Subject: Cutting robot for relined sewers

Hello,

We reline main sewers. After lining, every house connection has to be cut open again, and taps that stick into the pipe have to be ground off first. We want our own electric cutting robot, with a camera that watches the tool. We expect to need 60 a year.

It must work in DN 250 to 350, on laterals at any clock position, and reach 40 mm past the pipe wall at the crown of DN 350. Other wheels and extensions for DN 200 to 800 may follow. Our tools have an M14 thread, weigh up to 0.75 kg and need 1.5 kW at 6,000 rpm for cuts of up to eight minutes. Standing free, the robot should feed the tool with 30 N. For heavier cuts, with 200 N across the tool, a bracing accessory is acceptable.

The truck supplies 400 V DC (2,100 W in all), a separate 28 V battery line, data, and air at 4 bar, all in one cable. The robot drags this cable for 150 m, which takes up to 300 N, at 8 m/min or more. If anything fails we pull the robot out by its tail with up to 4,000 N, and the tool must not stay hooked in a lateral.

It goes down a manhole on one hook, so the lifting point must take 1,150 N. Keep it under 1,250 mm long and 60 kg. It will stand in dirty water up to 2 m deep: IP68. The operator must be able to clear the lens without bringing the robot back.

We will sell it at about 70,000 euros, so parts and labour should stay under 25,000. It will be built by a machine shop that mills and turns. There is no money for casting patterns or moulds, and one fitter assembles each robot.

Regards,
Head of rehabilitation equipment

---

**Weight behind, lightness in front**

The tool has to work well ahead of the wheels, so I start with balance. A four-wheel carriage comes first, then a module that rolls about the pipe's axis, then a lifting arm with a tilting cutter head. About 18 kg hangs ahead of the front axle, some 0.34 m out, which makes 60 N m. The carriage's own mass sits about 0.22 m behind that axle, so it must weigh more than 60 / (9.81 × 0.22) = 28 kg just to keep the rear wheels down. An aluminium hull would lose two thirds of its weight and the robot would nod forward. Tub, lid and tail are therefore stainless 304, which also suits sewage.

The 60 kg limit caps this ballast, so the rest of the balance comes from a light front. Each kilogram at the spindle costs 9.81 × 0.623 = 6 N m about the front axle. The cutter motor's housing, cap and base and the module's sleeve are anodised aluminium, and the nose is pocketed. At the other end steel is left standing: where lid and tail meet they are 60 mm high above the roll axis instead of 42, which puts 1 kg more behind the rear axle.

Casting would suit the hull's shape, but there is no money for patterns and only 60 hulls a year to carry them. I mill tub and lid from solid blocks.

Length is the other limit. The electronics bay is 143 mm long. Behind the drives it would make the robot 1,111 + 143 = 1,254 mm long, so I put it under the roll motor.

**Pulling 150 m of cable**

A drag of 300 N needs 300 / 580 = 0.52 of the robot's weight as grip. The front axle carries about 460 N while the cable pulls, so front drive alone would need 0.65. All four wheels must pull. A second motor would cost money and room, so one 100 W right-angle gearmotor drives the rear axle gear, and three idlers of 62 teeth carry the drive forward over the 319 mm wheelbase. An odd number of idlers turns both axles the same way.

The motor gives 14 N m at 38 rpm. Through 20 and 30 teeth that is about 20 N m at the axles, or 357 N at the 56 mm wheel radius, and 8.9 m/min. The wheels are turned discs with tungsten carbide grit brazed to a round crown, because smooth steel would slip on a wet liner. Two screws release each wheel from its hub, so other sizes can follow, and a stud on each flank takes a chassis extension.

**Reaching every lateral**

In DN 350 the crown lies 254 mm above the roll axis. The arm pivots 38 mm above that axis, is 384 mm long and rises to 27°. With the head upright the tool then reaches 300 mm.

For the lift I compare a gearmotor on the pivot with an electric cylinder. The 42 mm gearmotor that I use for roll gives 25 N m and is 132 mm long, too weak and too long to lie between plates 100 mm apart. A cylinder with a Tr10x2 screw turns 1.4 N m into 1.4 / (0.0045 × 0.27) = 1,150 N at a friction of about 0.19. On the lift's shortest lever, 70 mm, that is 80 N m. Head, arm and a 30 N feed need about 38. A like cylinder tilts the head with 1,150 × 0.049 = 56 N m. One cylinder design serves both axes, which helps the price.

The screw's lead angle is 4°, well inside its friction angle, so the arm stays up without power. That is good while cutting and bad in a rescue: the tool would stay hooked in the lateral. The 28 V line therefore feeds the module by its own fuse and diode, and the module's board lowers the arm and levels the head. At the floor of DN 350 an upright head would leave the tool 131 − 96 = 35 mm in the lateral, so the board must lean it 24° forward instead.

Two stainless plates, 7 mm thick, make the arm. A single central beam would stand where the camera must look. The plates leave 3 mm on each side of the 94 mm camera face.

**200 N across the tool**

At 40 mm past the crown of DN 350 the ball's centre is 264 mm from the roll axis, so 200 N makes 53 N m. With the arm's own weight it can be 55. The roll motor's 25 N m through 17 and 38 teeth would give 54 after losses, so I take 16 and 39 on the same centres, which give 59. The pinion's teeth carry 25 / 0.012 = 2,080 N, and 2,080 / (10 × 1.5 × 0.295) = 470 MPa in bending, so these gears are case hardened. A fork supports the pinion shaft's free end.

The two thin roll bearings stand 45 mm apart and the tool is 523 mm ahead of the front one. The side load puts 200 × 568 / 45 = 2.5 kN on that bearing, against a rating of 6.1 kN.

**Power through a rotating joint**

At 24 V the cutter would draw over 60 A. At 400 V it draws 4 A, which passes a capsule slip ring with 8 A ways and an 8 mm cable. The slip ring lies in the hollow roll shaft. The inverter and an isolated 24 V converter are bought and lie on the hull's floor, which cools them. The air hose stays outside and ends the roll at 400°.

The camera swings between the plates. Air from the hose blows across the lens, and the face can swing past a fixed rubber lip to be wiped.

**Keeping water out**

The hull is filled with nitrogen at 0.3 bar, equal to 3 m of water. Each axle end and the roll shaft have two lip seals back to back, one for the water and one for the gas. Cutter motor, cylinders and camera have their own seals and plug into sockets on the nose, so each can be changed without opening the hull.

Many small parts are turned from stainless 303, and the gears are hobbed. The guard between gears and electronics is sintered PA12, which needs no mould. Motors, bearings, seals, connectors and power units are bought.

**Order of assembly**

The roll unit goes onto the tub first, then the tail with its leads, gears and axles, travel motor and guard. Sleeve and slip ring follow, then the electronics in layers, each lead plugged before the next layer covers it. The roll drive and the nose come next, then lid and wheels. Cylinders, camera and cutter motor are built on the bench. The cylinders are pinned to the nose, the arm follows with the camera in it, and the cutter motor and its tool come last. Two clamp screws free the cutter motor.

**Check against the brief**

- DN 250 to 350: met. With the arm down and the head upright the tool clears the crown of DN 250 by nearly 10 mm. Each millimetre of liner takes 2.4 mm off that, so from 4 mm on the head must lean forward.
- 40 mm past the wall: met, 46 mm.
- Any clock position: met, with 400° of roll. To get at the floor the head must lean forward, by about 16° in DN 250 and 24° in DN 350, where the roll axis lies only 96 mm above it. At the sides of DN 250 it leans about 6°.
- Tool: M14 met. 0.75 kg met, 7.4 N beside the 200 N across it. 2.4 N m at 6,000 rpm is 1.5 kW. Full power for eight minutes is to be tested; I estimate ten before the thermistor turns it down.
- 30 N standing free: met with little margin, 38 N with the arm low. The centre of mass lies an estimated 41 mm behind the front axle, and 580 × 41 / 623 = 38. With a stainless sleeve and a tail of 42 mm it would lie at 32 mm and leave 580 × 32 / 623 = 29.8 N. A 2 kg weight on the lid would cure that too, but make the robot 61 kg. Each kilogram that the carriage comes out lighter takes 3.5 N off. The axle loads must still be weighed, for a centre of mass 8 mm further forward would cost 580 × 8 / 623 = 7 N, nearly the whole margin.
- 200 N across the tool: not shown yet. At the crown it takes 53 N m of the roll drive. Some 25° to the side the lever is shorter, but the weight of arm and head adds about 4 N m, which makes 55. The robot must be braced for it; the lid has two M6 holes for pressure rollers, which must still be designed. They don't relieve the roll drive, and gears of 17 and 38 teeth would fall short with 54. Those of 16 and 39 give 54 × (39 / 16) / (38 / 17) = 59 N m, for 6% more load on the teeth. That is only 7% above the 55, which rest on an estimated weight and leave out the seals' friction, so both must be worked out before release, and a stronger roll motor chosen if the load then passes 59. The roll drive must still be tried under 200 N. The smaller pinion keeps 2.1 mm of wall over its keyway. If this wall alone took the key's 25 / 0.006 = 4,170 N, it would see 4,170 / (10 × 2.1) = 199 MPa, about a third of the steel's yield.
- 8 m/min: met, 8.6 in DN 250, where the wheels run on the side of their crowns. 300 N of drag: met by the motor; grip on wet liner is to be tested.
- 4,000 N at the tail: met, 4,000 / (4 × 20.1) = 50 MPa in its M6 screws and 4,000 / (2 × 36.6) = 55 MPa in the screws of its two M8 tow holes, against a yield of 450 for A4-70.
- 1,150 N on the bow: met. As a straight fixed beam a bar of 8 × 7 mm would see 191 MPa, against a yield of 205. That is too little above a manhole, so the bar stands 10 mm high instead of 7, grown upward, away from the hose close beneath it, and sees 191 × (7 / 10)² = 94 MPa. The hook sits 21 mm ahead of the centre of mass, so the robot hangs with its tail only some 13° down; the buyer must still say whether his manholes pass 1.1 m.
- Length: met, 1,111 mm at most. Mass: 59 kg by estimate, too near 60 to call met. It must be weighed, and any excess taken off the front.
- 2,100 W: missed with all drives at full load, and to be tested. At 85% motor efficiency, 1,765 + 35 + 300 W uses all of it before losses in converter and cable, so the control board must throttle the 24 V drives during cuts.
- IP68 at 2 m and lens clearing: to be tested.
- Rescue after any failure: not met yet. It needs slip ring, module board and cylinders intact; in case one fails, a mechanical release for arm and head must be added.
- 25,000 euros: not costed; quotes are needed before release. The single travel motor, the like cylinders, the bought power units and the absence of patterns and moulds serve it.

Two weak spots remain. The hose is 420 mm long and the ends of the roll take 410. The roll drive has 0.3° of play, which is 1.4 mm at the tool. A longer hose and a closer mesh of the roll gears, whose teeth make 0.2° of that play, are to be tried.

design.py (build123d, millimetres) builds the pieces and their assembly, and ends with product, the parts list, where each made piece names the folder of its shop programs. Its other words: bodies: what moves as one, the first standing still; joins: how the copies of a body hold; joints: a tree, each at 0 in the pose drawn; stops: copies that meet at the end of a range; loops: pins that close a linkage; couples: gears, screws, belts and cables; rolls: how it runs on the floor; cables: drawn only; order: each copy with the way it comes from, and how far; show: about six seconds of the product at work; along: threaded on before the wire is fixed; bends: pressed aside as the other moves; yearly: how many are made in a year; spec: the ratings, loads, sizes and flows of such a product; drives: what moves each axis; tools: tool points with their payload. Part 1 of 4:

FILE: design.py
"""Electric sewer cutting robot: carriage, rotating module, lifting arm, tilting cutter head and camera.

On these wheels it works in DN 250 to 350; the other pipes of DN 200 to 800 take other wheels and extensions, which are accessories.

In each link x runs along the pipe to the rear. The carriage's sizes start from the roll axis at the seam between carriage and module."""
import functools
import math

from build123d import *


# ---------------------------------------------------------------- axes and pose
BODY_D = 140
WHEEL_D = 112
AXLE_Z = -18
ROLL, LIFT, TILT, LOOK, SPINDLE_TURN = 14.5, 6, -2.5, 31, 243  # each link's angle against the one that carries it
ARM_PIVOT = (-128, 38)  # x, z in the module
RAM_PIVOT = (-194, -33)
RAM_Y = 33
HEAD_PIVOT = (-384, -11)  # x, z in the arm
CAMERA_PIVOT = (-190, 1.5)
LIFT_PIN = (-358, -81)
HEAD_REACH = 75  # head pivot to spindle axis
TILT_PIN = (-15, -78)  # x, z from the head pivot
TILT_SWING, CAMERA_SWING = (-32, 44), (-175, 25)  # from this pose

# ---------------------------------------------------------------- threads and fits
PITCH = {2: 0.4, 3: 0.5, 4: 0.7, 5: 0.8, 6: 1, 8: 1.25, 10: 1.5, 14: 2}
CLEAR = {2: 2.4, 3: 3.4, 4: 4.5, 5: 5.5, 6: 6.6, 8: 9}
HEAD_ROOM = {3: 6.5, 4: 8, 5: 9.5, 6: 11}  # counterbores for ISO 4762
SINK = {2: 4.4, 3: 6.8, 4: 9, 5: 11.2, 6: 13.5, 8: 16}  # countersinks
LEAD = 0.5  # lead-in chamfer
EDGE_BREAK = 0.3  # on the open edges of tub, lid, rear cap and nose; smaller pieces are tumbled
PLAY = 0.04  # off the shaft of a pilot or plain bearing
TIGHT = 0.03  # off the bore of a press fit
SEAT, JOURNAL = 0.012, 0.008  # off the bore and onto the shaft for a ball bearing, M7 and k5
GAP = 0.2  # where two faces must not meet before a third is tight
CENTRE_HOLE = 4
GROOVE = {1.5: (1.2, 2), 2: (1.6, 2.5), 2.5: (2, 3.2)}  # O-ring cord: depth and width of its groove, which squeezes it by 20%
TURNING_DEPTH = 0.87  # of the cord: 13% where it turns

# ---------------------------------------------------------------- carriage
CARRIAGE_L, FLANK, RIM_Y = 410, 62.5, 59.5
SKIRT_Z, SPLIT_Z, BEVEL_Z = 12, 24, 2
BAY_Y, BAY_R, FRONT_WALL, REAR_WALL = 42, 8.2, 8, 398
BAY_X, BAY_Z, GEAR_BAY_Z, DECK_Z = (49, 192), -49, -44, -5
SHELF_Y, SHELF_Z = -32, -39  # keeps the near standoffs' threads 8 clear of the belly
CHANNEL_Y, TRENCH_Y = 25, 9  # gear channel and cable trench
RIB_X, RIB_Y, RIB_Z = (49, 73), 13, 12  # seats of the roll bracket
LID_SLOPE, LID_BLEND = ((345, 70), (CARRIAGE_L, 60)), 100  # the tail stays high, as ballast
LID_SCREW_X, LID_SCREW_Y, LID_SEAT_Z = (38, 128, 220, 312, 398), 55, 31
LID_WALL = 7  # inner face of the lid's front wall, clear of the roll bracket's fork and the pinion's shaft
LID_DOWELS = ((84, -54), (266, 54))
ACCESSORY_HOLE = (180, 51)
SEAL_X, SEAL_Y, SEAL_R = (4, 402), 45.2, 11.5  # the lid's O-ring
BOW_X, BOW_Y, BOW_R, BOW_BAR, POST_D, POST_Z, POST_FOOT = 56, 52, 100, 10, 16, (36.5, 82), 57
BOW_EYE, BOW_TOP, GUIDE_Y, GUIDE_T = 18, 92, 14.5, 4  # the guide is a finger behind the hose
STUD = (172, -7)
CHEEK_T, CHEEK_EDGE, CHEEK_SCREWS, CHEEK_TIE = 8, 3, ((329, 28), (372, 28)), (421, 24)
AIR_PORT, ELBOW_RISE, ELBOW_LEG, ELBOW_TAIL, ELBOW_HEADING = (100, 22.5, 63), 15.5, 14, 12, 214  # in the lid, behind the bow
HOSE_D = 14
EARTH = (199, -36)
VALVE_AT, TOW_HOLE_Y = (49, 0, 9.5), 44
REAR_Z, REAR_L, REAR_SEAT, REAR_PILOT, REAR_SEAL, REAR_PCD, REAR_ANGLES = -28, 44, 24, 26, 34, 62, (35, 145, 215, 325)
REAR_SHOULDER, REAR_CREST = 31, 36  # height at the flanks, and half width where it meets the lid's tail

# ---------------------------------------------------------------- travel drive
TRAVEL_M, AXLE_TEETH, IDLER_TEETH, PINION_TEETH = 1.5, 30, 62, 20
GEAR_Y, GEAR_W, BACKLASH = 32, 8, 0.12
FRONT_X = 36
IDLER_RUN = math.sqrt((TRAVEL_M * (AXLE_TEETH + IDLER_TEETH) / 2) ** 2 - AXLE_Z**2)
IDLER_X = [FRONT_X + IDLER_RUN + k * TRAVEL_M * IDLER_TEETH for k in range(3)]
REAR_X = IDLER_X[-1] + IDLER_RUN
PINION_ANGLE, PINION_RUN = 76, TRAVEL_M * (AXLE_TEETH + PINION_TEETH) / 2
PINION = (REAR_X + PINION_RUN * math.cos(math.radians(PINION_ANGLE)), AXLE_Z + PINION_RUN * math.sin(math.radians(PINION_ANGLE)))
TRAVEL_MOTOR_Y = -7
TRAVEL_FEET = [(x, TRAVEL_MOTOR_Y + y) for x in (332, 383) for y in (-27, 27)]
AXLE_D, AXLE_MIDDLE, AXLE_END, AXLE_FLATS, AXLE_BEARING_Y = 17, 19.5, 84, 12, 43
AXLE_HEX, GEAR_HUB, AXLE_TRACK, TRACK_Y, AXLE_TIP = 18, 9.8, 16.95, (50.5, 75.5), 16  # gear seat, seal track, and the end that leads the seals on
CARRIER_D, CARRIER_FLANGE, CARRIER_FACE, CARRIER_PCD, CARRIER_ANGLES = 36, 57, 71, 46, (25, 155, 205, 335)
CARRIER_MOUTH, CARRIER_CONE = (38, 3.7), (37.6, 30)  # a recess that reaches past the belly's curve, and under it the cone that leads the O-ring in: diameter and angle
AXLE_FLOAT = 0.4  # end float between the two carriers
IDLER_PIN_D, IDLER_SEAT_Y = 14, 60
KEY_W, KEY_L, PINION_BORE = 5, 10, 12
GUARD_X, GUARD_Y, GUARD_T, GUARD_FOOT = (74, 312), 27, 1.6, 2.5
GUARD_SCREWS = ((110, 23, BAY_Z), (200, 21, DECK_Z), (305, 21, DECK_Z))

# ---------------------------------------------------------------- wheels
WHEEL_Y, WHEEL_W, DISC_D = 78, 12, 96
HUB_Y, HUB_D, HUB_SPIGOT, HUB_FACE, WHEEL_PCD = 72, 74, 36, 87.5, 61
CROWN_R, BRAZE_T, GRAIN_H, GRAIN_D, GRAINS, GRAIN_ROWS = 4.5, 1, 0.8, 4.8, 72, (-72, -36, 0, 36, 72)
CROWN_AT = WHEEL_D / 2 - GRAIN_H - BRAZE_T - CROWN_R

# ---------------------------------------------------------------- roll joint
SLEEVE_L, SLEEVE_BORE, SEAM_GAP = 94, 134, 0.6
ROLL_M, ROLL_TEETH, ROLL_PINION_TEETH, ROLL_GEAR_X, ROLL_GEAR_W = 1.5, 39, 16, 14.5, 10
ROLL_MOTOR_Z = ROLL_M * (ROLL_TEETH + ROLL_PINION_TEETH) / 2
ROLL_BACKLASH = 0.05
SLIP_D, SLIP_L, SLIP_EARS, SLIP_FLANGE, STEM_D, STEM_END, STEM_PIN_X = 26, 66, 25, 2.5, 15, 33.5, 30.5  # slip ring
SHAFT_D, SHAFT_BORE, SHAFT_END, SHAFT_HEX, SHAFT_PCD, DOWEL_ANGLES = 50, 20, 92, 27, 37, (30, 210)
ROLL_BEARINGS, ROLL_BEARING_D, ROLL_BEARING_W = (15, 60), 65, 7  # their rear faces, ahead of the seam
ROLL_COLLAR, ROLL_SEAL_D, ROLL_SEAL_W, ROLL_SEALS = 2.5, 72, 7, 77.5  # two lip seals, whose backs meet there
PLATE_T, PLATE_PILOT, HOUSING_PILOT, HOUSING_FLANGE = 10, 38, 76, 17
ROLL_PCD, ROLL_ANGLES = 108, (13, 167, 200, 245, 295, 340)
SPIGOT_D, SPIGOT_BORE, SPIGOT_END, SLEEVE_HUB = 126, 114, 118, 100
BRACKET_X, BRACKET_T, BRACKET_SEAT, MOTOR_EARS, MOTOR_PILOT = 26.5, 8, 7, 26.5, 32
FORK_X, FORK_T, FORK_SLOT, FORK_BUSH_L = 8.2, 5.5, 23, 6
BRACKET_SCREWS = [(x, y) for x in (55, 67) for y in (-19, 19)]

# ---------------------------------------------------------------- nose
NOSE_FACE, NOSE_TIP, NOSE_LIP, LIP_Z, LEDGE_Z, NOTCH_X = -164, -190, -215, -52, 17, -112
LUG_Y, EYE_W, EYE_R = 23, 18, 13
NOSE_SCREW_X, NOSE_SCREW_ANGLES = -111, (188.5, 270, 351.5)
NOSE_FLOOR, NOSE_POCKET, NOSE_ROOM_Z, NOSE_ROOF, NOSE_WINDOW = -157, -181, 11, 26.5, (-179, -143, 31, 50)
BEAK_POCKET, LUG_SLOT = (27, 62.5, -112), (13, -64, -168)  # half width, height and floor
NOSE_PLUG_X, BEAK_HOLE = -134, (-178, 15)
NOSE_EARTH = (NOSE_FLOOR, 18, -9)
CAMERA_SOCKET, SPINDLE_SOCKET, RAM_SOCKET_Z, RAM_SOCKET_X = (-33, 19), (-12, 19), -12, -170
CONNECTORS = {8: (7, 11, 16), 12: (9, 15, 22)}  # M8 and M12 of IEC 61076-2: height of the socket, rise and leg of the angled plug
MODULE_BOARD, MODULE_BOARD_Z, MODULE_BOARD_HOLES = (70, 32), -33, ((-14, 0), (14, 0))

# ---------------------------------------------------------------- arm
PLATE_Y, ARM_T, ARM_EDGE, ARM_CROWN, ARM_ENDS = 50, 7, 1, 1380, (15.5, 14.5)
PIVOT_D, BUSH_D, PIVOT_END, RAM_PIN_D, CAP_D, CAP_TOP, CAP_H, WASHER_T = 16, 18, 12, 14, 23, 17, 6, 2
END_PLAY = 0.6  # of nose and head between their thrust washers, whose stacks scatter by 0.54 at worst
NOSE_Y = LEVER_FACE = PLATE_Y - WASHER_T - END_PLAY / 2
CROSS_BARS, BAR_D, BAR_FLAT = ((-331, -42), (-119, -32)), 16, 6
HOOD_X, HOOD_TOP, HOOD_CROWN, HOOD_FOOT, HOOD_ROOM = (-150, -88), 38, (-41, 81.5), 8, (38.5, 18)  # crown: height of its centre, radius
HOOD_SCREWS, HOOD_TOP_SCREWS, HOOD_AIR = ((-143, 16), (-107, 16)), (-138, 24), (14, 27)
HOOD_PAD, HOOD_PAD_H = (-118, -96, 6, 15), 2
STOP_SCREW = (-233, -12)
WIPER_ANGLE, WIPER_REACH, WIPER_T, WIPER_W, WIPER_LIP, LIP_T = 25, 49, 6.35, 30, 31, 2
LEVER_Y, LEVER_WEB, LEVER_EYE, LEVER_HEX, LEVER_HUB = 39, 6, 8, 24, 17
LIFT_SPACER, FIT_SCREW_D = WASHER_T + END_PLAY / 2, 10
LIFT_LEVER_T = PLATE_Y - LEVER_Y - LIFT_SPACER
TILT_STOP, TILT_STOP_H = (23.5, 31.5), 12  # the lug that the clamp's underside meets, from the head pivot

# ---------------------------------------------------------------- electric cylinders, from the rear pivot
RAM_D, TUBE_BORE, RAM_REAR, RAM_SEAM, RAM_MOUTH, RAM_FACE = 50, 42, 37, 137, 233, 243
ROD_D, ROD_L, ROD_RELIEF, ROD_STUD, ROD_END = 16, 132.5, 2, 19, 40
RAM_FLOOR, RAM_MOTOR, RAM_BEARING, RAM_BEARING_W, RAM_CARRIER = 41, (46, 92), 95, 10, 108
SCREW_D, SCREW_LEAD, SCREW_END, NUT_L, NUT_THREAD = 10, 2, 224, 16, 10  # Tr10x2
TIE_R, TIE_D, RAM_GUIDE, RAM_GLAND_R = 17.5, 6.35, 228, 17.5
CAP_PILOT, ROD_BUSH_L, ROD_BOSS, TUBE_RUN = 46, 10, 24, 213
WIPER_GROOVE, SEAL_GROOVE, WIPER_MOUTH, ROD_LAND = (24, 4), (22, 5), (22, 1), (16.3, 1.5)  # diameter and width of each step of the cap's bore
WIPER_SEAT = RAM_FACE - WIPER_MOUTH[1] - WIPER_GROOVE[1]
SEAL_SEAT = WIPER_SEAT - ROD_LAND[1] - SEAL_GROOVE[1]
TUBE_HOOK, CAP_HOOK = 267, 128  # angles of the holes for a hook spanner
TUBE_RING = RAM_SEAM + 4

# ---------------------------------------------------------------- cutter head, from the spindle axis at the height of the pivot
MOTOR_D, MOTOR_TOP, MOTOR_SEAM, MOTOR_FOOT, MOTOR_BOTTOM = 100, 15, -67.5, -73, -80
MOTOR_GROOVES, GROOVE_PITCH = -20.3, 8.2
LUG_AT, LUG_R, LUG_TOP = 54.5, 6, -55
CAP_EDGE, CAP_CROWN, CAP_PCD, CAP_PLAY = 17.5, 27, 92, 0.1
STATOR_D, STATOR_Z, STATOR_L, ROTOR_BORE, LOWER_BORE, MOTOR_GLAND_Z = 85, -40, 23, 51, 81.5, -54.5
MOTOR_GLAND_X, MOTOR_EARTH = 47.4, (14, -24, -63)  # the seat of the gland lies below the grooves
EARTH_BOSS_R, EARTH_BOSS_ANGLE, EARTH_BOSS_Z, EARTH_BOSS_W = 33, 50, (-54.5, -48), 11  # inside the housing, under the stator
CAP_POCKET, BASE_POCKET, BASE_TOP = (52, 77, 8, 19), (28, 18), -63  # diameters, mouth and floor of the cap's; radius and width of the base's
SPINDLE_D, SPINDLE_BEARING_Z, TAIL_BEARING_Z, ROTOR_COLLAR = 17, -9, -67, 21
COLLAR_D, COLLAR_TOP, TOOL_THREAD = 24, 37, 14
SEAL_CONE = (21, 4)  # leads the collar through both seals at 20 degrees: least diameter and length
CLAMP_D, CLAMP_FOOT, CLAMP_SLIT, CLAMP_SCREW_X, CLAMP_SCREW_Z, CLAMP_SEAT = 118, -11, 5, -54.6, (8, -4), 9.5
CLAMP_POCKET, CLAMP_ROOF = (58, 83, -24, 15), 10
BALL_D, BALL_Z, NECK_D = 55, 68.5, 25
SEGMENT, BAND, GULLET_D, NECK_FLATS = (9, 3.6, 2), 18, 6.5, 22
SEGMENT_ROW = ((159, -33), (178, -15), (196, 3), (217, 21), (243, 39), (283, 57), (347, 75))  # longitude, latitude

# ---------------------------------------------------------------- camera: z looks out, x is up the face
FACE_W, FACE_H, FACE_CORNER, FACE_Z, FACE_T = 94, 55, 14, 25, 8
FACE_SCREWS = [(x, y) for x in (-20.3, 20.3) for y in (-30.5, 30.5)]
LAMP_Y, LAMP_D, LENS_D, LENS_SEAT, GLASS_T, FACE_SINK = 29.5, 26, 25, 2.1, 2, 0.4
CAMERA_Y, CAMERA_R, CAMERA_ROOM, JOURNAL_D = 37, 23, (26, 58, -14), 12
NOZZLE_W, NOZZLE_AIR, NOZZLE_SCREW_Z, BARB_L = 13, (30.3, 0, 8), 13.5, 6.5
STOP_PIN_D, STOP_PIN_L, STOP_PIN_R, STOP_PIN_SEAT = 3, 14, 14, 5  # one pin in the camera's far side runs between two in the far plate
GROMMET_AT, GROMMET_ANGLE = 9.2, 27  # the cable leaves above the sweep of the face

# ---------------------------------------------------------------- electronics
TRAY, TRAY_AT, TRAY_T, STANDOFF = (104, 68), (132, -7.5), 3.04, 15
LONG_STANDOFF = STANDOFF + SHELF_Z - BAY_Z
TRAY_HOLES = [(x, y) for x in (-47.5, 47.5) for y in (-30.5, 30.5)]
BOARD_T, BOARD_R, LAMP_BOARD_D, LAMP_WIRES = 1.6, 3, 21, 6
CONTROL_SOCKETS = {"supply": (41.1, -18), "modem": (-37, -16), "inverter": (-44, 20), "module": (-45.6, 6.5), "travel": (42, -1), "roll": (42, 16), "tether": (28, 27)}
MODULE_SOCKETS = {"carriage": (5, 10), "camera": (-16, 10), "lift": (-26, -7), "tilt": (26, -7)}
UNITS = {"converter": (163, -6, 50, 48), "inverter": (108, -6, 50, 48), "modem": (123, 0, 30, 44)}  # x, y, length, width
UNIT_H, UNIT_EAR = 13, 5
BRICK_SOCKETS = {"converter": ((177, -4.5, 0), (153, 4, -90)), "inverter": ((119, 4, -90), (104, -12, 180)), "modem": ()}  # in and out: x, y and the heading of the plug's lead
PLUG_LEG, PLUG_H, PLUG_TONGUE, PLUG_LATCH = 10, 9, 4, 8

X, Y, Z = Vector(1, 0, 0), Vector(0, 1, 0), Vector(0, 0, 1)


# ================================================================ sketch and feature helpers
def polar(r, degrees):
    return r * math.cos(math.radians(degrees)), r * math.sin(math.radians(degrees))


def at(origin, z=Z, x=None):
    """The place whose z axis points along z."""
    return Location(Plane(origin, x_dir=x or (X if abs(Vector(z).X) < 0.9 else Y), z_dir=z))


def outline(*points):
    """A closed sketch. A third number rounds that corner, or chamfers it if negative; "arc" makes the point the middle of an arc."""
    spots, marks = [Vector(*p[:2]) for p in points], []
    for k, p in enumerate(points):
        here, size = spots[k], p[2] if len(p) > 2 else 0
        back, on = ((q - here).normalized() for q in (spots[k - 1], spots[(k + 1) % len(spots)]))
        if size == "arc" or not size:
            marks.append((here, size == "arc"))
        elif size < 0:
            marks += [(here - back * size, False), (here - on * size, False)]
        else:
            half = math.radians(back.get_angle(on)) / 2
            crest = here + (back + on).normalized() * (size / math.sin(half) - size)
            marks += [(here + back * (size / math.tan(half)), False), (crest, True), (here + on * (size / math.tan(half)), False)]
    edges = []
    for k, (here, middle) in enumerate(marks):
        ahead, bent = marks[(k + 1) % len(marks)]
        if middle:
            edges.append(Edge.make_three_point_arc(marks[k - 1][0], here, ahead))
        elif not bent and (ahead - here).length > 1e-6:
            edges.append(Edge.make_line(here, ahead))
    face = Face(Wire(edges))
    return face if face.normal_at().Z > 0 else -face


def panel(u0, u1, v0, v1, r=0):
    return outline((u0, v0, r), (u1, v0, r), (u1, v1, r), (u0, v1, r))


def disc(d, u=0, v=0):
    return Face(Wire.make_circle(d / 2, Plane((u, v, 0))))


def hexagon(across, r=0):
    return outline(*[(*polar(across / math.sqrt(3), 60 * k), r) for k in range(6)])


def gear(module, teeth, backlash=BACKLASH):
    """Involute teeth of 20 degrees; the first stands on x."""
    pitch = module * teeth / 2
    base, tip, root = pitch * math.cos(math.radians(20)), pitch + module, pitch - 1.25 * module
    involute = lambda r: math.degrees(math.tan(a := math.acos(min(base / r, 1))) - a)
    half = lambda r: math.degrees((math.pi * module - 2 * backlash) / 4 / pitch) + involute(pitch) - involute(r)
    foot, points = max(base, root), []
    for k in range(teeth):
        flank = lambda side: [polar(root, 360 * k / teeth + side * half(foot))] * (foot > root) + [
            (*polar(r, 360 * k / teeth + side * half(r)), kind) for r, kind in ((foot, 0), (pitch, "arc"), (tip, 0))]
        points += flank(-1) + flank(1)[::-1]
    return outline(*points)


def along(axis, sketch, start, end, mode=Mode.ADD):
    """Extrudes a sketch between two places on an axis. Its coordinates are y, z along X; x, z along Y; x, y along Z."""
    plane = Plane.YZ.offset(start) if axis is X else Plane.XZ.offset(-start) if axis is Y else Plane.XY.offset(start)
    extrude(plane * sketch, amount=end - start, dir=axis, mode=mode)


def turned(*points, mode=Mode.ADD):
    """Revolves a section of (diameter, z) corners about z."""
    revolve(Plane.XZ * outline(*[(p[0] / 2, *p[1:]) for p in points]), Axis.Z, mode=mode)


def o_groove(d, z, cord, turning=False):
    """The four corners of an O-ring groove in a shaft of d, for a section that runs up z."""
    depth, width = GROOVE[cord]
    root = round(d) - 2 * (round(TURNING_DEPTH * cord, 2) if turning else depth)
    return [(d, z - width / 2), (root, z - width / 2), (root, z + width / 2), (d, z + width / 2)]


def sink(points, way, *steps):
    """Holes that enter at points and run along way; steps are (diameter, depth) down their wall."""
    wall = [(0, steps[0][1]), *[(d / 2, z) for d, z in steps], (0, steps[-1][1])]
    tool = Solid.revolve(Plane.XZ * outline(*wall), 360, Axis.Z)
    add([tool.moved(at(p, way)) for p in points], mode=Mode.SUBTRACT)


def drilled(points, way, d, depth, lead=0):
    sink(points, way, *([(d + 2 * lead, 0), (d, lead)] if lead else [(d, 0)]), (d, depth))


def pointed(points, way, d, depth):
    """A blind hole that ends in the drill's point."""
    tool = Solid.revolve(Plane.XZ * outline((0, 0), (d / 2, 0), (d / 2, depth), (0, depth + 0.3 * d)), 360, Axis.Z)
    add([tool.moved(at(p, way)) for p in points], mode=Mode.SUBTRACT)


def tapped(points, way, d, depth, pitch=None):
    """A blind thread, with three pitches of core hole below it."""
    pitch = pitch or PITCH[d]
    core = round(d - pitch + 0.001, 1)
    sink(points, way, (d, 0), (d, depth), (core, depth), (core, depth + 3 * pitch))


def counterbored(points, way, d, depth, head, rise):
    """The screw's head bears at points; its room runs back by rise."""
    sink(points, way, (head, -rise), (head, 0), (d, 0), (d, depth))


def countersunk(points, way, size, depth, rise=0):
    sink(points, way, (SINK[size] + 2 * rise, -rise), (CLEAR[size], (SINK[size] - CLEAR[size]) / 2), (CLEAR[size], depth))


def circle_of(d, angles, z=0):
    return [(*polar(d / 2, a), z) for a in angles]


def flank_points(spots, y):
    return [(x, y, z) for x, z in spots]


def in_plane(degrees):
    """A direction in the plane of x and z."""
    return Vector(polar(1, degrees)[0], 0, polar(1, degrees)[1])


def carrier_screws(x):
    return [(x + u, AXLE_Z + v) for u, v, _ in circle_of(CARRIER_PCD, CARRIER_ANGLES)]


def unit_screws(name, z):
    x, y, length, width = UNITS[name]
    return [(x + s * (length / 2 - 4), y + s * (width / 2 - 4), z) for s in (-1, 1)]


def tray_feet():
    """The near pair stands on the shelf, the far pair on the bay's floor."""
    return [(TRAY_AT[0] + x, TRAY_AT[1] + y, SHELF_Z if y < 0 else BAY_Z) for x, y in sorted(TRAY_HOLES, key=lambda p: p[1])]


def camera_stops():
    """Where the camera's pin meets a pin of the far plate at each end of its swing."""
    lag = 2 * math.degrees(math.asin(STOP_PIN_D / 2 / STOP_PIN_R))
    return [(CAMERA_PIVOT[0] + u, CAMERA_PIVOT[1] + v) for s, end in zip(SIDES, CAMERA_SWING) for u, v in [polar(STOP_PIN_R, 90 - LOOK - end - s * lag)]]


def body_section():
    """The round body with its two flat flanks."""
    return disc(BODY_D) & panel(-FLANK, FLANK, -BODY_D, BODY_D)


def lid_seal_line(grow=0):
    return panel(SEAL_X[0] - grow, SEAL_X[1] + grow, -SEAL_Y - grow, SEAL_Y + grow, SEAL_R + grow)


def camera_seal_line(grow=0):
    high, wide = CAMERA_ROOM[0] / 2 + 3 + grow, CAMERA_ROOM[1] / 2 + 3 + grow
    return panel(-high, high, -wide, wide, 9 + grow)


SIDES = (-1, 1)
CORNERS = (45, 135, 225, 315)
SIXTHS = range(0, 360, 60)


# ================================================================ carriage
def make_tub():
    r, (depth, width) = BAY_R, GROOVE[2.5]
    with BuildPart() as tub:
        sides = outline((-FLANK, -BODY_D), (FLANK, -BODY_D), (FLANK, BEVEL_Z), (RIM_Y, SKIRT_Z), (RIM_Y, SPLIT_Z), (-RIM_Y, SPLIT_Z), (-RIM_Y, SKIRT_Z), (-FLANK, BEVEL_Z))
        along(X, sides & disc(BODY_D), 0, CARRIAGE_L)
        # rooms, from the rim down
        along(Z, panel(FRONT_WALL, REAR_WALL, -BAY_Y, BAY_Y, r), RIB_Z, SPLIT_Z, Mode.SUBTRACT)
        ribs = [outline((RIB_X[0], RIB_Y, 2), (RIB_X[1], RIB_Y, 2), (RIB_X[1], CHANNEL_Y, 2), (RIB_X[0], CHANNEL_Y, 2))]
        ribs.append(mirror(ribs[0], Plane.XZ, mode=Mode.PRIVATE))
        along(Z, panel(FRONT_WALL, REAR_WALL, -BAY_Y, BAY_Y, r) - ribs, DECK_Z, RIB_Z, Mode.SUBTRACT)
        fore, aft, axle = BAY_X[1], REAR_WALL, (REAR_X - 12, REAR_X + 12)
        far = [(fore, -TRENCH_Y, 2), (aft, -TRENCH_Y, r), (aft, TRENCH_Y, r), (fore, TRENCH_Y, 2), (fore, CHANNEL_Y, 2), (aft - 8, CHANNEL_Y, r), (aft - 8, BAY_Y, r), (FRONT_WALL, BAY_Y, r), (FRONT_WALL, -BAY_Y, r)]
        shelf = [(RIB_X[1], SHELF_Y, r), (fore, SHELF_Y, r)]
        along(Z, outline((fore, -BAY_Y, r), *far) - ribs, SHELF_Z, DECK_Z, Mode.SUBTRACT)
        along(Z, outline((RIB_X[0], -BAY_Y, r), (RIB_X[0], -RIB_Y, 2), (RIB_X[1], -RIB_Y, 2), *shelf, *far) - ribs[0], GEAR_BAY_Z, SHELF_Z, Mode.SUBTRACT)
        along(Z, panel(*axle, -BAY_Y, BAY_Y, r), AXLE_Z - 12, DECK_Z, Mode.SUBTRACT)
        floor = outline(*shelf, (fore, CHANNEL_Y, 2), (IDLER_X[2] + 34, CHANNEL_Y, r), (IDLER_X[2] + 34, BAY_Y, r), (RIB_X[1], BAY_Y, r))
        along(Z, floor, BAY_Z, GEAR_BAY_Z, Mode.SUBTRACT)
        along(Z, lid_seal_line(width / 2) - lid_seal_line(-width / 2), SPLIT_Z - depth, SPLIT_Z, Mode.SUBTRACT)
        (mouth, recess), (cone, slope) = CARRIER_MOUTH, CARRIER_CONE
        throat = recess + (cone - CARRIER_D) / 2 / math.tan(math.radians(slope))
        for s in SIDES:
            sink(flank_points([(FRONT_X, AXLE_Z), (REAR_X, AXLE_Z)], s * FLANK), -s * Y, (mouth, 0), (mouth, recess), (cone, recess), (CARRIER_D, throat), (CARRIER_D, FLANK))
            tapped(flank_points(carrier_screws(FRONT_X) + carrier_screws(REAR_X), s * FLANK), -s * Y, 4, 9)
            tapped(flank_points([STUD], s * FLANK), -s * Y, 8, 12.5)
        sink([(x, IDLER_SEAT_Y, 0) for x in IDLER_X], -Y, (21, -3), (21, 0), (IDLER_PIN_D + 1.6, 0), (IDLER_PIN_D, 0.8), (IDLER_PIN_D, IDLER_SEAT_Y - BAY_Y))
        drilled([(0, 0, 0)], X, PLATE_PILOT, FRONT_WALL, LEAD)
        tapped([(0, y, z) for y, z, _ in circle_of(ROLL_PCD, ROLL_ANGLES)], X, 6, 10)
        drilled([(CARRIAGE_L, 0, REAR_Z)], -X, REAR_PILOT, CARRIAGE_L - REAR_WALL + r, LEAD)
        tapped([(CARRIAGE_L, y, REAR_Z + z) for y, z, _ in circle_of(REAR_PCD, REAR_ANGLES)], -X, 6, 11)
        tapped([(x, s * LID_SCREW_Y, SPLIT_Z) for x in LID_SCREW_X for s in SIDES], -Z, 5, 11)
        tapped([(BOW_X, s * BOW_Y, SPLIT_Z) for s in SIDES], -Z, 6, 13)
        pointed([(x, y, SPLIT_Z) for x, y in LID_DOWELS], -Z, 5, 8.5)
        tapped([(x, y, RIB_Z) for x, y in BRACKET_SCREWS], -Z, 5, 10.5)
        tapped([(x, y, DECK_Z) for x, y in TRAVEL_FEET], -Z, 5, 12.5)
        tapped([(*EARTH, DECK_Z)], -Z, 4, 9)
        tapped(tray_feet() + unit_screws("converter", BAY_Z) + unit_screws("inverter", BAY_Z), -Z, 3, 6.8)
        tapped(GUARD_SCREWS, -Z, 3, 6.8)
    return tub.part


def make_lid():
    (crest, top), tail = LID_SLOPE
    with BuildPart() as lid:
        along(X, body_section() & panel(-BODY_D, BODY_D, SKIRT_Z, BODY_D), 0.3, CARRIAGE_L)
        along(Y, outline((crest - 40, top + 0.2), (crest, top + 0.2, LID_BLEND), tail, (CARRIAGE_L, BODY_D), (crest - 40, BODY_D)), -BODY_D, BODY_D, Mode.SUBTRACT)
        along(X, panel(-RIM_Y - 0.15, RIM_Y + 0.15, 0, SPLIT_Z), 0, CARRIAGE_L, Mode.SUBTRACT)
        # stepped room over the motors and the idlers
        r, fore, gears = 6.6, BAY_X[1] - 16, IDLER_X[2] + 48
        along(Z, outline((LID_WALL, -BAY_Y, r + 2), (fore, -BAY_Y, r), (fore, -33, 2), (REAR_WALL - 6, -33, r), (REAR_WALL - 6, BAY_Y, r), (LID_WALL, BAY_Y, r + 2)), SPLIT_Z, 44, Mode.SUBTRACT)
        along(Z, outline((LID_WALL, -BAY_Y, r + 2), (fore, -BAY_Y, r), (fore, 28, 2), (gears, 28, r), (gears, BAY_Y, r), (LID_WALL, BAY_Y, r + 2)), 44, 50, Mode.SUBTRACT)
        for half, low, high in ((27, 50, 57.5), (14.5, 57.5, 60), (10.5, 60, 63.5)):
            along(Z, panel(LID_WALL, fore, -half, half, r), low, high, Mode.SUBTRACT)
        pointed([(x, y, SPLIT_Z) for x, y in LID_DOWELS], Z, 5.1, 6)
        counterbored([(x, s * LID_SCREW_Y, LID_SEAT_Z) for x in LID_SCREW_X for s in SIDES], -Z, CLEAR[5], LID_SEAT_Z - SPLIT_Z, HEAD_ROOM[5], 25)
        counterbored([(BOW_X, s * BOW_Y, POST_Z[0]) for s in SIDES], -Z, CLEAR[6], POST_Z[0] - SPLIT_Z, POST_D + 0.5, 25)
        accessory = [(ACCESSORY_HOLE[0], s * ACCESSORY_HOLE[1], 42) for s in SIDES]  # for the top pressure rollers
        drilled(accessory, Z, 8.5, 15)
        tapped(accessory, -Z, 6, 9)
        counterbored([AIR_PORT], -Z, 8, 6, 14, 8)  # M8x1 for the hose elbow
        for s in SIDES:
            tapped(flank_points(CHEEK_SCREWS, s * FLANK), -s * Y, 5, 9.5)
    return lid.part


def make_cheek():
    """Guards the rear wheel and ties the rear cap to the lid."""
    with BuildPart() as cheek:
        along(Z, outline((311, SKIRT_Z, 4), (431, SKIRT_Z, 4), (431, 32, 8), (392, 45, 60), (316, 45, 30)), 0, CHEEK_T)
        fillet([e for face in cheek.faces().filter_by(Axis.Z) for e in face.edges()], CHEEK_EDGE)
        drilled([(x, z, 0) for x, z in CHEEK_SCREWS], Z, CLEAR[5], CHEEK_T)
        drilled([(*CHEEK_TIE, 0)], Z, CLEAR[6], CHEEK_T)
    return cheek.part


def make_bow():
    """Takes the lowering hook, and holds the hose on the carriage's crest, clear of the front wheels."""
    with BuildPart() as bow:
        for d, low, high in ((POST_D, POST_FOOT, POST_Z[1]), (BOW_EYE, POST_Z[1], BOW_R)):
            with BuildSketch(Plane.XY.offset(low)) as plan:
                Rectangle(8, 2 * BOW_Y)
                with Locations((0, -BOW_Y), (0, BOW_Y)):
                    Circle(d / 2)
                fillet([v for v in plan.vertices() if abs(abs(v.X) - 4) < 0.01], 6.5)
            extrude(amount=high - low)
        inner = BOW_Y - POST_D / 2 - 0.5
        with BuildSketch(Plane.YZ) as window:
            add(disc(2 * (BOW_R - BOW_BAR)) & panel(-inner, inner, 0, BODY_D))
            with Locations((GUIDE_Y, BODY_D / 2 + 1)):
                RectangleRounded(GUIDE_T, BOW_R, 1.9, align=(Align.CENTER, Align.MIN), mode=Mode.SUBTRACT)
            fillet([v for v in window.vertices() if abs(math.hypot(v.X, v.Y) - BOW_R + BOW_BAR) < 0.01], 5)
        extrude(amount=POST_D, both=True, mode=Mode.SUBTRACT)
        with BuildSketch(Plane.YZ) as back:
            add(disc(2 * BOW_R) + panel(-BODY_D, BODY_D, 0, BOW_TOP))
            fillet([v for v in back.vertices() if abs(v.Y - BOW_TOP) < 0.01 and abs(v.X) < BOW_Y], 10)
        extrude(amount=POST_D, both=True, mode=Mode.INTERSECT)
        for s in SIDES:
            along(Z, disc(POST_D, 0, s * BOW_Y), POST_Z[0], POST_FOOT)
        counterbored([(0, s * BOW_Y, BOW_TOP - 6) for s in SIDES], -Z, CLEAR[6], BOW_TOP - POST_Z[0], HEAD_ROOM[6], 6)
    return bow.part


def make_stud():
    """Side stud for the chassis extension."""
    with BuildPart() as stud:
        turned((0, -10.5), (8, -10.5, -0.8), (8, -2), (6.4, -2), (6.4, 0), (11, 0), (11, 10), (17, 10, -LEAD), (17, 15, -1), (0, 15))
        along(Z, disc(19) - panel(-7.5, 7.5, -10, 10), 10, 15, Mode.SUBTRACT)  # spanner flats
    return stud.part


def make_rear_cap():
    """The tail of the body, left full against the overhang of the arm. It shrouds the tether socket, carries the fill valve and takes the tether's strain relief.."""
    (depth, width), seat, pilot, top = GROOVE[2], REAR_L - REAR_SEAT, REAR_PILOT - PLAY, LID_SLOPE[1][1]
    with BuildPart() as cap:
        back = outline((-FLANK, -BODY_D), (FLANK, -BODY_D), (FLANK, REAR_SHOULDER), (REAR_CREST, top), (-REAR_CREST, top), (-FLANK, REAR_SHOULDER))
        along(Z, Pos(0, -REAR_Z) * (back & disc(BODY_D)), 0, REAR_L)
        chamfer(cap.faces().sort_by(Axis.Z)[-1].edges(), 2)
        turned((0, -4), (pilot, -4, -LEAD), (pilot, 0), (0, 0))
        along(Z, disc(REAR_SEAL + width) - disc(REAR_SEAL - width), 0, depth, Mode.SUBTRACT)
        sink([(0, 0, REAR_L)], -Z, (48, 0), (46, 1), (46, seat), (20, seat), (20, seat + 14), (18.5, seat + 14), (18.5, REAR_L + 4))
        counterbored(circle_of(REAR_PCD, REAR_ANGLES, 11), -Z, CLEAR[6], 11, HEAD_ROOM[6], REAR_L)
        tapped([(s * TOW_HOLE_Y, 0, REAR_L) for s in SIDES], -Z, 8, 16)
        counterbored([VALVE_AT], -X, 5, VALVE_AT[0], 15, FLANK)
        tapped([VALVE_AT], -X, 8, 8, 1)
        for s in SIDES:
            tapped([(s * FLANK, CHEEK_TIE[1] - REAR_Z, CHEEK_TIE[0] - CARRIAGE_L)], -s * X, 6, 11)
    return cap.part


def make_gear_guard():
    """Keeps the gears' grease off the electronics, and the leads out of the gears.."""
    (front, rear), step, (foot, *_) = GUARD_X, BAY_X[1] + 2, GUARD_SCREWS
    with BuildPart() as guard:
        along(Y, outline((front, BAY_Z), (step, BAY_Z, 3), (step, DECK_Z, 3), (rear, DECK_Z), (rear, 43.5, 3), (step - 22, 43.5), (step - 22, 49.5, 3), (front, 49.5, 3)), GUARD_Y, GUARD_Y + GUARD_T)
        along(Z, panel(foot[0] - 6, foot[0] + 6, foot[1] - 4, GUARD_Y), BAY_Z, BAY_Z + GUARD_FOOT)
        along(Z, panel(step, rear, 17, GUARD_Y), DECK_Z, DECK_Z + GUARD_FOOT)
        drilled(GUARD_SCREWS, Z, CLEAR[3], GUARD_FOOT)
    return guard.part


def make_tray():
    """Carries the modem."""
    with BuildPart() as tray:
        along(Z, panel(-TRAY[0] / 2, TRAY[0] / 2, -TRAY[1] / 2, TRAY[1] / 2, 4), 0, TRAY_T)
        drilled([(x, y, 0) for x, y in TRAY_HOLES], Z, CLEAR[3], TRAY_T)
        drilled([(x - TRAY_AT[0], y - TRAY_AT[1], 0) for x, y, _ in unit_screws("modem", 0)], Z, 3, TRAY_T)
    return tray.part


def bare_board(size, holes, pegs=()):
    with BuildPart() as board:
        along(Z, panel(-size[0] / 2, size[0] / 2, -size[1] / 2, size[1] / 2, BOARD_R), 0, BOARD_T)
        drilled([(x, y, 0) for x, y in holes], Z, 3.2, BOARD_T)
        for x, y in pegs:
            drilled([(x, y, 0)], Z, 3, BOARD_T)
    return board.part


def make_control_board():
    x, y = CONTROL_SOCKETS["module"]
    return bare_board(TRAY, TRAY_HOLES, [(x - 1.7, y)])  # the flat socket has a peg


def make_module_board():
    return bare_board(MODULE_BOARD, MODULE_BOARD_HOLES)


def make_lamp_board():
    with BuildPart() as board:
        along(Z, disc(LAMP_BOARD_D), 0, BOARD_T)
    return board.part


# ================================================================ travel drive and wheels
def make_axle():
    """z runs across the carriage."""
    seat, end, d = AXLE_BEARING_Y, AXLE_END, AXLE_D + JOURNAL
    half = [(AXLE_MIDDLE, seat, -0.2), (d, seat), (d, TRACK_Y[0]), (AXLE_TRACK, TRACK_Y[0]), (AXLE_TRACK, TRACK_Y[1]), (AXLE_TIP, end - 7), (AXLE_TIP, end, -LEAD), (0, end)]
    with BuildPart() as axle:
        turned(*[(p[0], -p[1], *p[2:]) for p in half[::-1]], *half)
        along(Z, disc(AXLE_MIDDLE + 4) - hexagon(AXLE_HEX - PLAY), GEAR_Y, seat, Mode.SUBTRACT)
        for s in SIDES:
            for t in SIDES:
                along(Z, panel(t * AXLE_FLATS / 2, t * AXLE_D, -AXLE_D, AXLE_D), s * (end - 7), s * end, Mode.SUBTRACT)
            tapped([(0, 0, s * end)], -s * Z, 8, 14.5)
    return axle.part


def keyway(bore, width, depth, length):
    along(Z, panel(0, bore / 2 + depth, -width / 2, width / 2), 0, length, Mode.SUBTRACT)


def make_axle_gear():
    with BuildPart() as wheel:
        along(Z, gear(TRAVEL_M, AXLE_TEETH), 0, GEAR_W)
        along(Z, disc(28), GEAR_W, GEAR_HUB)
        along(Z, hexagon(AXLE_HEX), 0, GEAR_HUB, Mode.SUBTRACT)
    return wheel.part


def make_idler():
    with BuildPart() as wheel:
        along(Z, gear(TRAVEL_M, IDLER_TEETH), 0, GEAR_W)
        drilled([(0, 0, GEAR_W)], -Z, 14, GEAR_W, LEAD)
    return wheel.part


def pinion(module, teeth, width, backlash=BACKLASH):
    with BuildPart() as wheel:
        along(Z, gear(module, teeth, backlash), 0, width)
        drilled([(0, 0, 0)], Z, PINION_BORE, width, LEAD)
        keyway(PINION_BORE, 4, 1.8, width)
    return wheel.part


def make_travel_pinion():
    return pinion(TRAVEL_M, PINION_TEETH, GEAR_W)


def make_idler_pin():
    """z runs inward from the seat of its head.."""
    d, wall, clip = IDLER_PIN_D - PLAY, IDLER_SEAT_Y - GEAR_Y - GEAR_W - 1.1, IDLER_SEAT_Y - GEAR_Y + 0.1
    with BuildPart() as pin:
        turned((0, -2.5), (18, -2.5, -LEAD), (18, 0), (d, 0), *o_groove(d, 6, 1.5), (d, wall, -0.3), (12 - PLAY, wall), (12 - PLAY, clip), (11.5, clip), (11.5, clip + 1.1),
               (12 - PLAY, clip + 1.1), (12 - PLAY, clip + 3, -LEAD), (0, clip + 3))
    return pin.part


def make_bearing_carrier():
    """Slides over one axle bearing and holds two lip seals."""
    d, seat, shoulder = CARRIER_D - PLAY, AXLE_BEARING_Y, AXLE_BEARING_Y + 7 + AXLE_FLOAT / 2
    with BuildPart() as carrier:
        turned((30 + SEAT, seat, -LEAD), (d, seat, -LEAD), *o_groove(d, 53, 1.5), (d, FLANK), (CARRIER_FLANGE, FLANK, -0.3), (CARRIER_FLANGE, CARRIER_FACE, -LEAD),
               (30, CARRIER_FACE, -LEAD), (30, CARRIER_FACE - 15), (26, CARRIER_FACE - 15), (26, shoulder), (30 + SEAT, shoulder))
        counterbored(circle_of(CARRIER_PCD, CARRIER_ANGLES, FLANK + 4.3), -Z, CLEAR[4], 4.3, HEAD_ROOM[4], 5)
    return carrier.part


def make_hub():
    with BuildPart() as hub:
        turned((AXLE_TRACK + PLAY, HUB_Y, -LEAD), (HUB_D, HUB_Y, -LEAD), (HUB_D, WHEEL_Y, -LEAD), (HUB_SPIGOT - PLAY, WHEEL_Y), (HUB_SPIGOT - PLAY, HUB_FACE, -LEAD),
               (CLEAR[8], HUB_FACE), (CLEAR[8], AXLE_END - 6.5), (AXLE_TRACK + PLAY, AXLE_END - 6.5))
        along(Z, panel(-AXLE_FLATS / 2 - 0.05, AXLE_FLATS / 2 + 0.05, -10, 10, 3.3), HUB_Y, AXLE_END, Mode.SUBTRACT)  # takes the axle's flats
        drilled(circle_of(WHEEL_PCD, CORNERS, HUB_Y), Z, 6, WHEEL_Y - HUB_Y)
    return hub.part


def crown(r):
    """The wheel's round edge at r from its middle line, as a section that runs up z."""
    middle = WHEEL_W / 2
    return [(DISC_D, middle - r), (2 * CROWN_AT, middle - r), (2 * (CROWN_AT + r), middle, "arc"), (2 * CROWN_AT, middle + r), (DISC_D, middle + r)]


def make_wheel():
    with BuildPart() as wheel:
        turned((HUB_SPIGOT, 0, -LEAD), (DISC_D, 0, -0.3), *crown(CROWN_R), (DISC_D, WHEEL_W, -0.3), (HUB_SPIGOT, WHEEL_W, -0.3))
        counterbored(circle_of(WHEEL_PCD, CORNERS, 6), -Z, CLEAR[6], 6, 14, WHEEL_W)
    return wheel.part


def make_grit_rim():
    """Carbide grains in copper braze, melted onto the wheel's crown."""
    grain = Solid.make_loft([Wire.make_polygon(circle_of(GRAIN_D, CORNERS, CROWN_R + 0.2)), Vertex(0, 0, CROWN_R + BRAZE_T + GRAIN_H)])
    skin = crown(CROWN_R + BRAZE_T)
    with BuildPart() as rim:
        turned(skin[0], *[(2 * (CROWN_AT + u), WHEEL_W / 2 + v) for u, v, _ in circle_of(2 * (CROWN_R + BRAZE_T), range(-90, 91, 36))], skin[-1], *crown(CROWN_R)[::-1])
        add([Rot(0, 0, 360 * (k + 0.25 + row / 2) / GRAINS) * Pos(CROWN_AT, 0, WHEEL_W / 2) * Rot(0, 90 - lean, 0) * Rot(0, 0, 37 * (k + 3 * row)) * grain for row, lean in enumerate(GRAIN_ROWS) for k in range(GRAINS)])
    return rim.part


# ================================================================ roll joint: z runs forward from the seam
def make_roll_plate():
    """Closes the carriage's front and carries the seam's dirt seal."""
    rim, pilot = SLEEVE_BORE - 0.4, PLATE_PILOT - PLAY
    with BuildPart() as plate:
        turned((31, -7.5), (pilot, -7.5, -LEAD), *o_groove(pilot, -4, 1.5), (pilot, 0), (rim, 0, -0.3), *o_groove(rim, 5.5, 2, True), (rim, PLATE_T, -LEAD),
               (HOUSING_PILOT, PLATE_T, -LEAD), (HOUSING_PILOT, 4), (31, 4))
        counterbored(circle_of(ROLL_PCD, ROLL_ANGLES, GROOVE[1.5][0]), Z, CLEAR[6], PLATE_T, 10, GROOVE[1.5][0])
    return plate.part


def make_roll_housing():
    """Holds both roll bearings and both lip seals.."""
    pilot, (rear, front), end, bore = HOUSING_PILOT - PLAY, ROLL_BEARINGS, ROLL_SEALS + ROLL_SEAL_W + LEAD, ROLL_BEARING_D - 2 * SEAT
    seat = ROLL_SEALS - ROLL_SEAL_W
    with BuildPart() as housing:
        turned((bore, 4.5, -LEAD), (pilot, 4.5, -LEAD), *o_groove(pilot, 7.4, 1.5), (pilot, PLATE_T), (122, PLATE_T, -LEAD), (122, HOUSING_FLANGE, -LEAD), (82, HOUSING_FLANGE, 2), (82, end, -1),
               (ROLL_SEAL_D, end, -LEAD), (ROLL_SEAL_D, seat), (bore, seat, -LEAD), (bore, front), (61, front), (61, rear + ROLL_BEARING_W), (bore, rear + ROLL_BEARING_W))
        drilled(circle_of(ROLL_PCD, ROLL_ANGLES, PLATE_T), Z, CLEAR[6], HOUSING_FLANGE - PLATE_T)
    return housing.part


def make_roll_shaft():
    """Hollow for the slip ring. The lip seals go on over a fitting sleeve, which covers the end's cone and the O-ring's groove.."""
    collar, gear_seat, clip = ROLL_BEARINGS[1] + ROLL_BEARING_W, -ROLL_GEAR_X, -ROLL_GEAR_X - ROLL_GEAR_W - 0.1
    with BuildPart() as shaft:
        turned((SHAFT_BORE, clip - 3, -LEAD), (25, clip - 3, -0.3), (25, clip - 1.3), (23.9, clip - 1.3), (23.9, clip), (30, clip, -LEAD), (30, 7), (SHAFT_D, 7, -1), (SHAFT_D, 15), (SHAFT_D - 2.2, 15), (SHAFT_D - 2.2, 17.5),
               (SHAFT_D, 17.5), (SHAFT_D, collar), (54, collar), (54, collar + ROLL_COLLAR), (SHAFT_D, collar + ROLL_COLLAR), *o_groove(SHAFT_D, SHAFT_END - 3.2, 1.5), (SHAFT_D, SHAFT_END - 1.5),
               (SHAFT_D - 1.6, SHAFT_END), (SLIP_D, SHAFT_END, -LEAD), (SLIP_D, 24), (SHAFT_BORE, 18))
        along(Z, disc(32) - hexagon(SHAFT_HEX - PLAY), clip, gear_seat, Mode.SUBTRACT)
        tapped(circle_of(SHAFT_PCD, SIXTHS, SHAFT_END), -Z, 6, 13.5)
        pointed(circle_of(SHAFT_PCD, DOWEL_ANGLES, SHAFT_END), -Z, 5, 7.5)
    return shaft.part

def make_roll_nut():
    """Sets the roll bearings, M50x1.5.."""
    with BuildPart() as nut:
        turned((SHAFT_D, 0), (62, 0, -LEAD), (62, 6.5, -0.3), (54.5, 6.5), (54.5, 7.5), (SHAFT_D, 7.5))
        pointed(circle_of(56, CORNERS), Z, 3, 3)
    return nut.part


def make_roll_gear():
    with BuildPart() as wheel:
        along(Z, gear(ROLL_M, ROLL_TEETH, ROLL_BACKLASH), 0, ROLL_GEAR_W)
        along(Z, hexagon(SHAFT_HEX), 0, ROLL_GEAR_W, Mode.SUBTRACT)
    return wheel.part


def make_roll_pinion():
    return pinion(ROLL_M, ROLL_PINION_TEETH, ROLL_GEAR_W, ROLL_BACKLASH)


def make_roll_bracket():
    """Carries the roll motor on the tub's ribs, and the tooth force to its walls."""
    back, z, ear, wall = BRACKET_X + BRACKET_T, ROLL_MOTOR_Z, MOTOR_EARS + 5, BAY_Y - 0.05
    mirrored = lambda *half: outline(*half, *[(-p[0], *p[1:]) for p in half[::-1]])
    with BuildPart() as bracket:
        along(X, mirrored((wall, RIB_Z, -1), (wall, SPLIT_Z - 1), (ear, z - 8, 8), (ear, z + 5, 4), (8, z + 19.5, 6)) - disc(34), BRACKET_X, back)
        along(X, mirrored((ear - 0.5, SPLIT_Z, 2), (ear - 0.5, z + 3, 4), (8, z + 12, 6)), FORK_X, BRACKET_X)
        along(Z, panel(FORK_X + FORK_T, BRACKET_X, -FORK_SLOT, FORK_SLOT, 5), RIB_Z, z + 12, Mode.SUBTRACT)
        for s in SIDES:
            along(X, panel(s * RIB_Y, s * (GEAR_Y - 2), RIB_Z, SPLIT_Z), back, RIB_X[1])
        drilled([(back, 0, z)], -X, MOTOR_PILOT, BRACKET_T, LEAD)
        drilled([(FORK_X, 0, z)], X, PINION_BORE + 2, FORK_T)
        drilled([(STEM_PIN_X, 0, RIB_Z)], Z, 3, z - RIB_Z)  # its pin holds the slip ring's stem
        tapped([(back, s * MOTOR_EARS, z) for s in SIDES], -X, 5, 8.3)
        counterbored([(x, y, RIB_Z + BRACKET_SEAT) for x, y in BRACKET_SCREWS], -Z, CLEAR[5], BRACKET_SEAT, HEAD_ROOM[5], SPLIT_Z - RIB_Z - BRACKET_SEAT)
    return bracket.part


def make_sleeve():
    """The rotating ring; its spigot carries the nose. Its threads are cut after anodising, so that the nose's screws earth it."""
    d, wall, full = SPIGOT_D - PLAY, SHAFT_END - 6, SLEEVE_L + 11
    with BuildPart() as sleeve:
        turned((SLEEVE_BORE, SEAM_GAP, -1), (BODY_D, SEAM_GAP, -1), (BODY_D, SLEEVE_L, -0.4), (d, SLEEVE_L), *o_groove(d, SLEEVE_L + 5, 2), (d, SPIGOT_END, -LEAD), (SPIGOT_BORE, SPIGOT_END, -LEAD),
               (SPIGOT_BORE, SLEEVE_HUB), (SLIP_D, SLEEVE_HUB, -LEAD), (SLIP_D, SHAFT_END), (SHAFT_D + PLAY, SHAFT_END), (SHAFT_D + PLAY, wall, -LEAD), (SLEEVE_BORE, wall))
        along(Z, disc(SPIGOT_BORE) - disc(58), wall + 7, SLEEVE_HUB, Mode.SUBTRACT)
        along(Z, panel(-BODY_D, BODY_D, NOSE_ROOM_Z - 8, BODY_D), full, SPIGOT_END, Mode.SUBTRACT)  # the upper half clears the arm's pivot
        drilled(circle_of(SHAFT_PCD, SIXTHS, SHAFT_END), Z, CLEAR[6], SLEEVE_HUB - SHAFT_END)
        drilled(circle_of(SHAFT_PCD, DOWEL_ANGLES, SHAFT_END), Z, 5.1, SLEEVE_HUB - SHAFT_END)
        tapped([(0, s * SLIP_EARS, SLEEVE_HUB) for s in SIDES], -Z, 3, 4.3)
        for a in NOSE_SCREW_ANGLES:
            drilled(circle_of(SPIGOT_D, [a], -NOSE_SCREW_X), (*polar(-1, a), 0), 6, 7)
    return sleeve.part


def nose_room():
    """Lower half round, with a narrower part above the ledges."""
    r, z, top = SPIGOT_D / 2, NOSE_ROOM_Z, NOSE_ROOF
    side = math.sqrt(r * r - (z - 7) ** 2)
    return outline((-side, z - 7), (0, -r, "arc"), (side, z - 7), (side - 2, z - 2, "arc"), (side - 7, z), (42, z, 2), (42, top, 7), (-42, top, 7), (-42, z, 2), (7 - side, z), (2 - side, z - 2, "arc"))


def make_nose():
    top, (rx, rz) = BODY_D / 2, RAM_PIVOT
    lip = [(NOSE_FACE, LIP_Z, 20), (NOSE_LIP, LIP_Z), (NOSE_LIP, -top), (-SLEEVE_L, -top), (-SLEEVE_L, top)]
    with BuildPart() as nose:
        along(Y, outline(*lip, (NOTCH_X, top), (NOTCH_X, LEDGE_Z, 10), (NOSE_FACE, LEDGE_Z, 1)), -top, top)
        along(Y, outline((NOSE_FACE, -28, 10), (NOSE_FACE, -top), (-SLEEVE_L, -top), (-SLEEVE_L, top), (-168, top), (NOSE_TIP, 40, 10), (NOSE_TIP, 8, 6)), -NOSE_Y, NOSE_Y)
        along(Y, outline((NOSE_FACE, -top), (rx - EYE_R, -top), (rx - EYE_R, rz + EYE_R, EYE_R), (-171, rz + EYE_R, 10), (-184, 0), (NOSE_FACE, 0)), -LUG_Y, LUG_Y)
        along(X, disc(BODY_D), NOSE_LIP, -SLEEVE_L, Mode.INTERSECT)
        chamfer(nose.faces().sort_by(Axis.X)[-1].edges(), EDGE_BREAK)
        drilled([(-SLEEVE_L, 0, 0)], -X, SPIGOT_D, 12, LEAD)
        along(X, nose_room(), NOSE_FLOOR, -SLEEVE_L - 12, Mode.SUBTRACT)
        along(X, panel(-42, 42, 6, NOSE_ROOF, 9.7), NOSE_POCKET, NOSE_FLOOR, Mode.SUBTRACT)  # pockets, window and slot take weight off the front
        along(Y, panel(*NOSE_WINDOW, 8.2), -NOSE_Y, NOSE_Y, Mode.SUBTRACT)
        along(X, panel(-BEAK_POCKET[0], BEAK_POCKET[0], NOSE_WINDOW[2], BEAK_POCKET[1], 8.2), NOSE_TIP, BEAK_POCKET[2], Mode.SUBTRACT)
        along(X, panel(-LUG_SLOT[0], LUG_SLOT[0], LUG_SLOT[1], 0, 6.5), NOSE_LIP, LUG_SLOT[2], Mode.SUBTRACT)
        drilled([(ARM_PIVOT[0], -NOSE_Y, ARM_PIVOT[1])], Y, BUSH_D, 2 * NOSE_Y)
        drilled([(rx, -LUG_Y, rz)], Y, RAM_PIN_D, 2 * LUG_Y)
        counterbored([(NOSE_PLUG_X, 0, top - 1.5)], -Z, 6, top - BEAK_POCKET[1], 12, 2)  # thread for accessories
        for s in SIDES:
            pointed(flank_points([BEAK_HOLE], s * NOSE_Y), -s * Y, 4, 2)
        for (y, z), thread in ((CAMERA_SOCKET, 12), (SPINDLE_SOCKET, 16)):
            drilled([(NOSE_TIP, y, z)], X, thread, NOSE_POCKET - NOSE_TIP)
        counterbored([(RAM_SOCKET_X, s * RAM_Y, RAM_SOCKET_Z) for s in SIDES], X, 8, NOSE_FLOOR - RAM_SOCKET_X, 17, 18)  # room for a socket spanner
        tapped([(NOSE_FLOOR, y, MODULE_BOARD_Z) for y, _ in MODULE_BOARD_HOLES], -X, 3, 6.8)
        tapped([NOSE_EARTH], -X, 4, 9)
        for a in NOSE_SCREW_ANGLES:
            countersunk([(NOSE_SCREW_X, *polar(top - 1, a))], (0, *polar(-1, a)), 6, 6.2, 2)
    return nose.part


# ================================================================ arm
def arm_outline():
    """A long crown that touches both round ends, over a stepped underside."""
    nose, (front_r, rear_r) = Vector(HEAD_PIVOT[0] - 2, HEAD_PIVOT[1]), ARM_ENDS
    to_front, to_rear = ARM_CROWN - front_r, ARM_CROWN - rear_r
    run = (to_rear**2 - to_front**2 + nose.length**2) / (2 * nose.length)
    centre = nose.normalized() * run + Z.cross(nose.normalized()) * math.sqrt(to_rear**2 - run**2)
    on = lambda middle, r, degrees: tuple(middle + Vector(polar(r, degrees)))[:2]
    fore, aft = (math.degrees(math.atan2(v.Y, v.X)) for v in (nose - centre, -centre))
    chin, heel = on(nose, front_r, -86), on(Vector(), rear_r, -101)
    return outline(on(centre, ARM_CROWN, fore), (*on(centre, ARM_CROWN, 90), "arc"), on(centre, ARM_CROWN, aft), (rear_r, 0, "arc"), heel, (*on(Vector(heel), 44, 169), 4), (-107, -41.5, 10),
                   (-306, -41, 6), (-317, -52, 8), (-331, -52, 8), (*on(Vector(chin), 26, 4), 5), chin, (*on(nose, front_r, 180), "arc"))


def arm_windows():
    return [outline((-359, -25, 6), (-257, -25, 8), (-226, 6.5, 5), (-346, -3.5, 10)), outline((-194, -25, 6), (-103, -25, 8), (-71, 6.5, 5), (-160, 8, 8))]


def make_arm_plate():
    """The near plate: x, y are the arm's x, z, and z runs outward."""
    with BuildPart() as plate:
        along(Z, arm_outline() - arm_windows(), 0, ARM_T)
        chamfer([e for face in plate.faces().filter_by(Axis.Z) for e in face.edges()], ARM_EDGE)
        drilled([(0, 0, 0), (*HEAD_PIVOT, 0)], Z, PIVOT_END, ARM_T, 0.3)
        drilled([(x, z, 0) for x, z in CROSS_BARS + HOOD_SCREWS], Z, CLEAR[8], ARM_T)
        drilled([(*CAMERA_PIVOT, 0)], Z, CLEAR[6], ARM_T)
        countersunk([(*STOP_SCREW, ARM_T)], -Z, 6, ARM_T)
    return plate.part


def make_far_arm_plate():
    with BuildPart() as plate:
        add(mirror(make_arm_plate(), Plane.XY, mode=Mode.PRIVATE))
        drilled([(*CROSS_BARS[0], 0)], -Z, FIT_SCREW_D, ARM_T)  # for the shoulder screw of the lift lever
        drilled([(x, z, 0) for x, z in camera_stops()], -Z, STOP_PIN_D, ARM_T)
    return plate.part
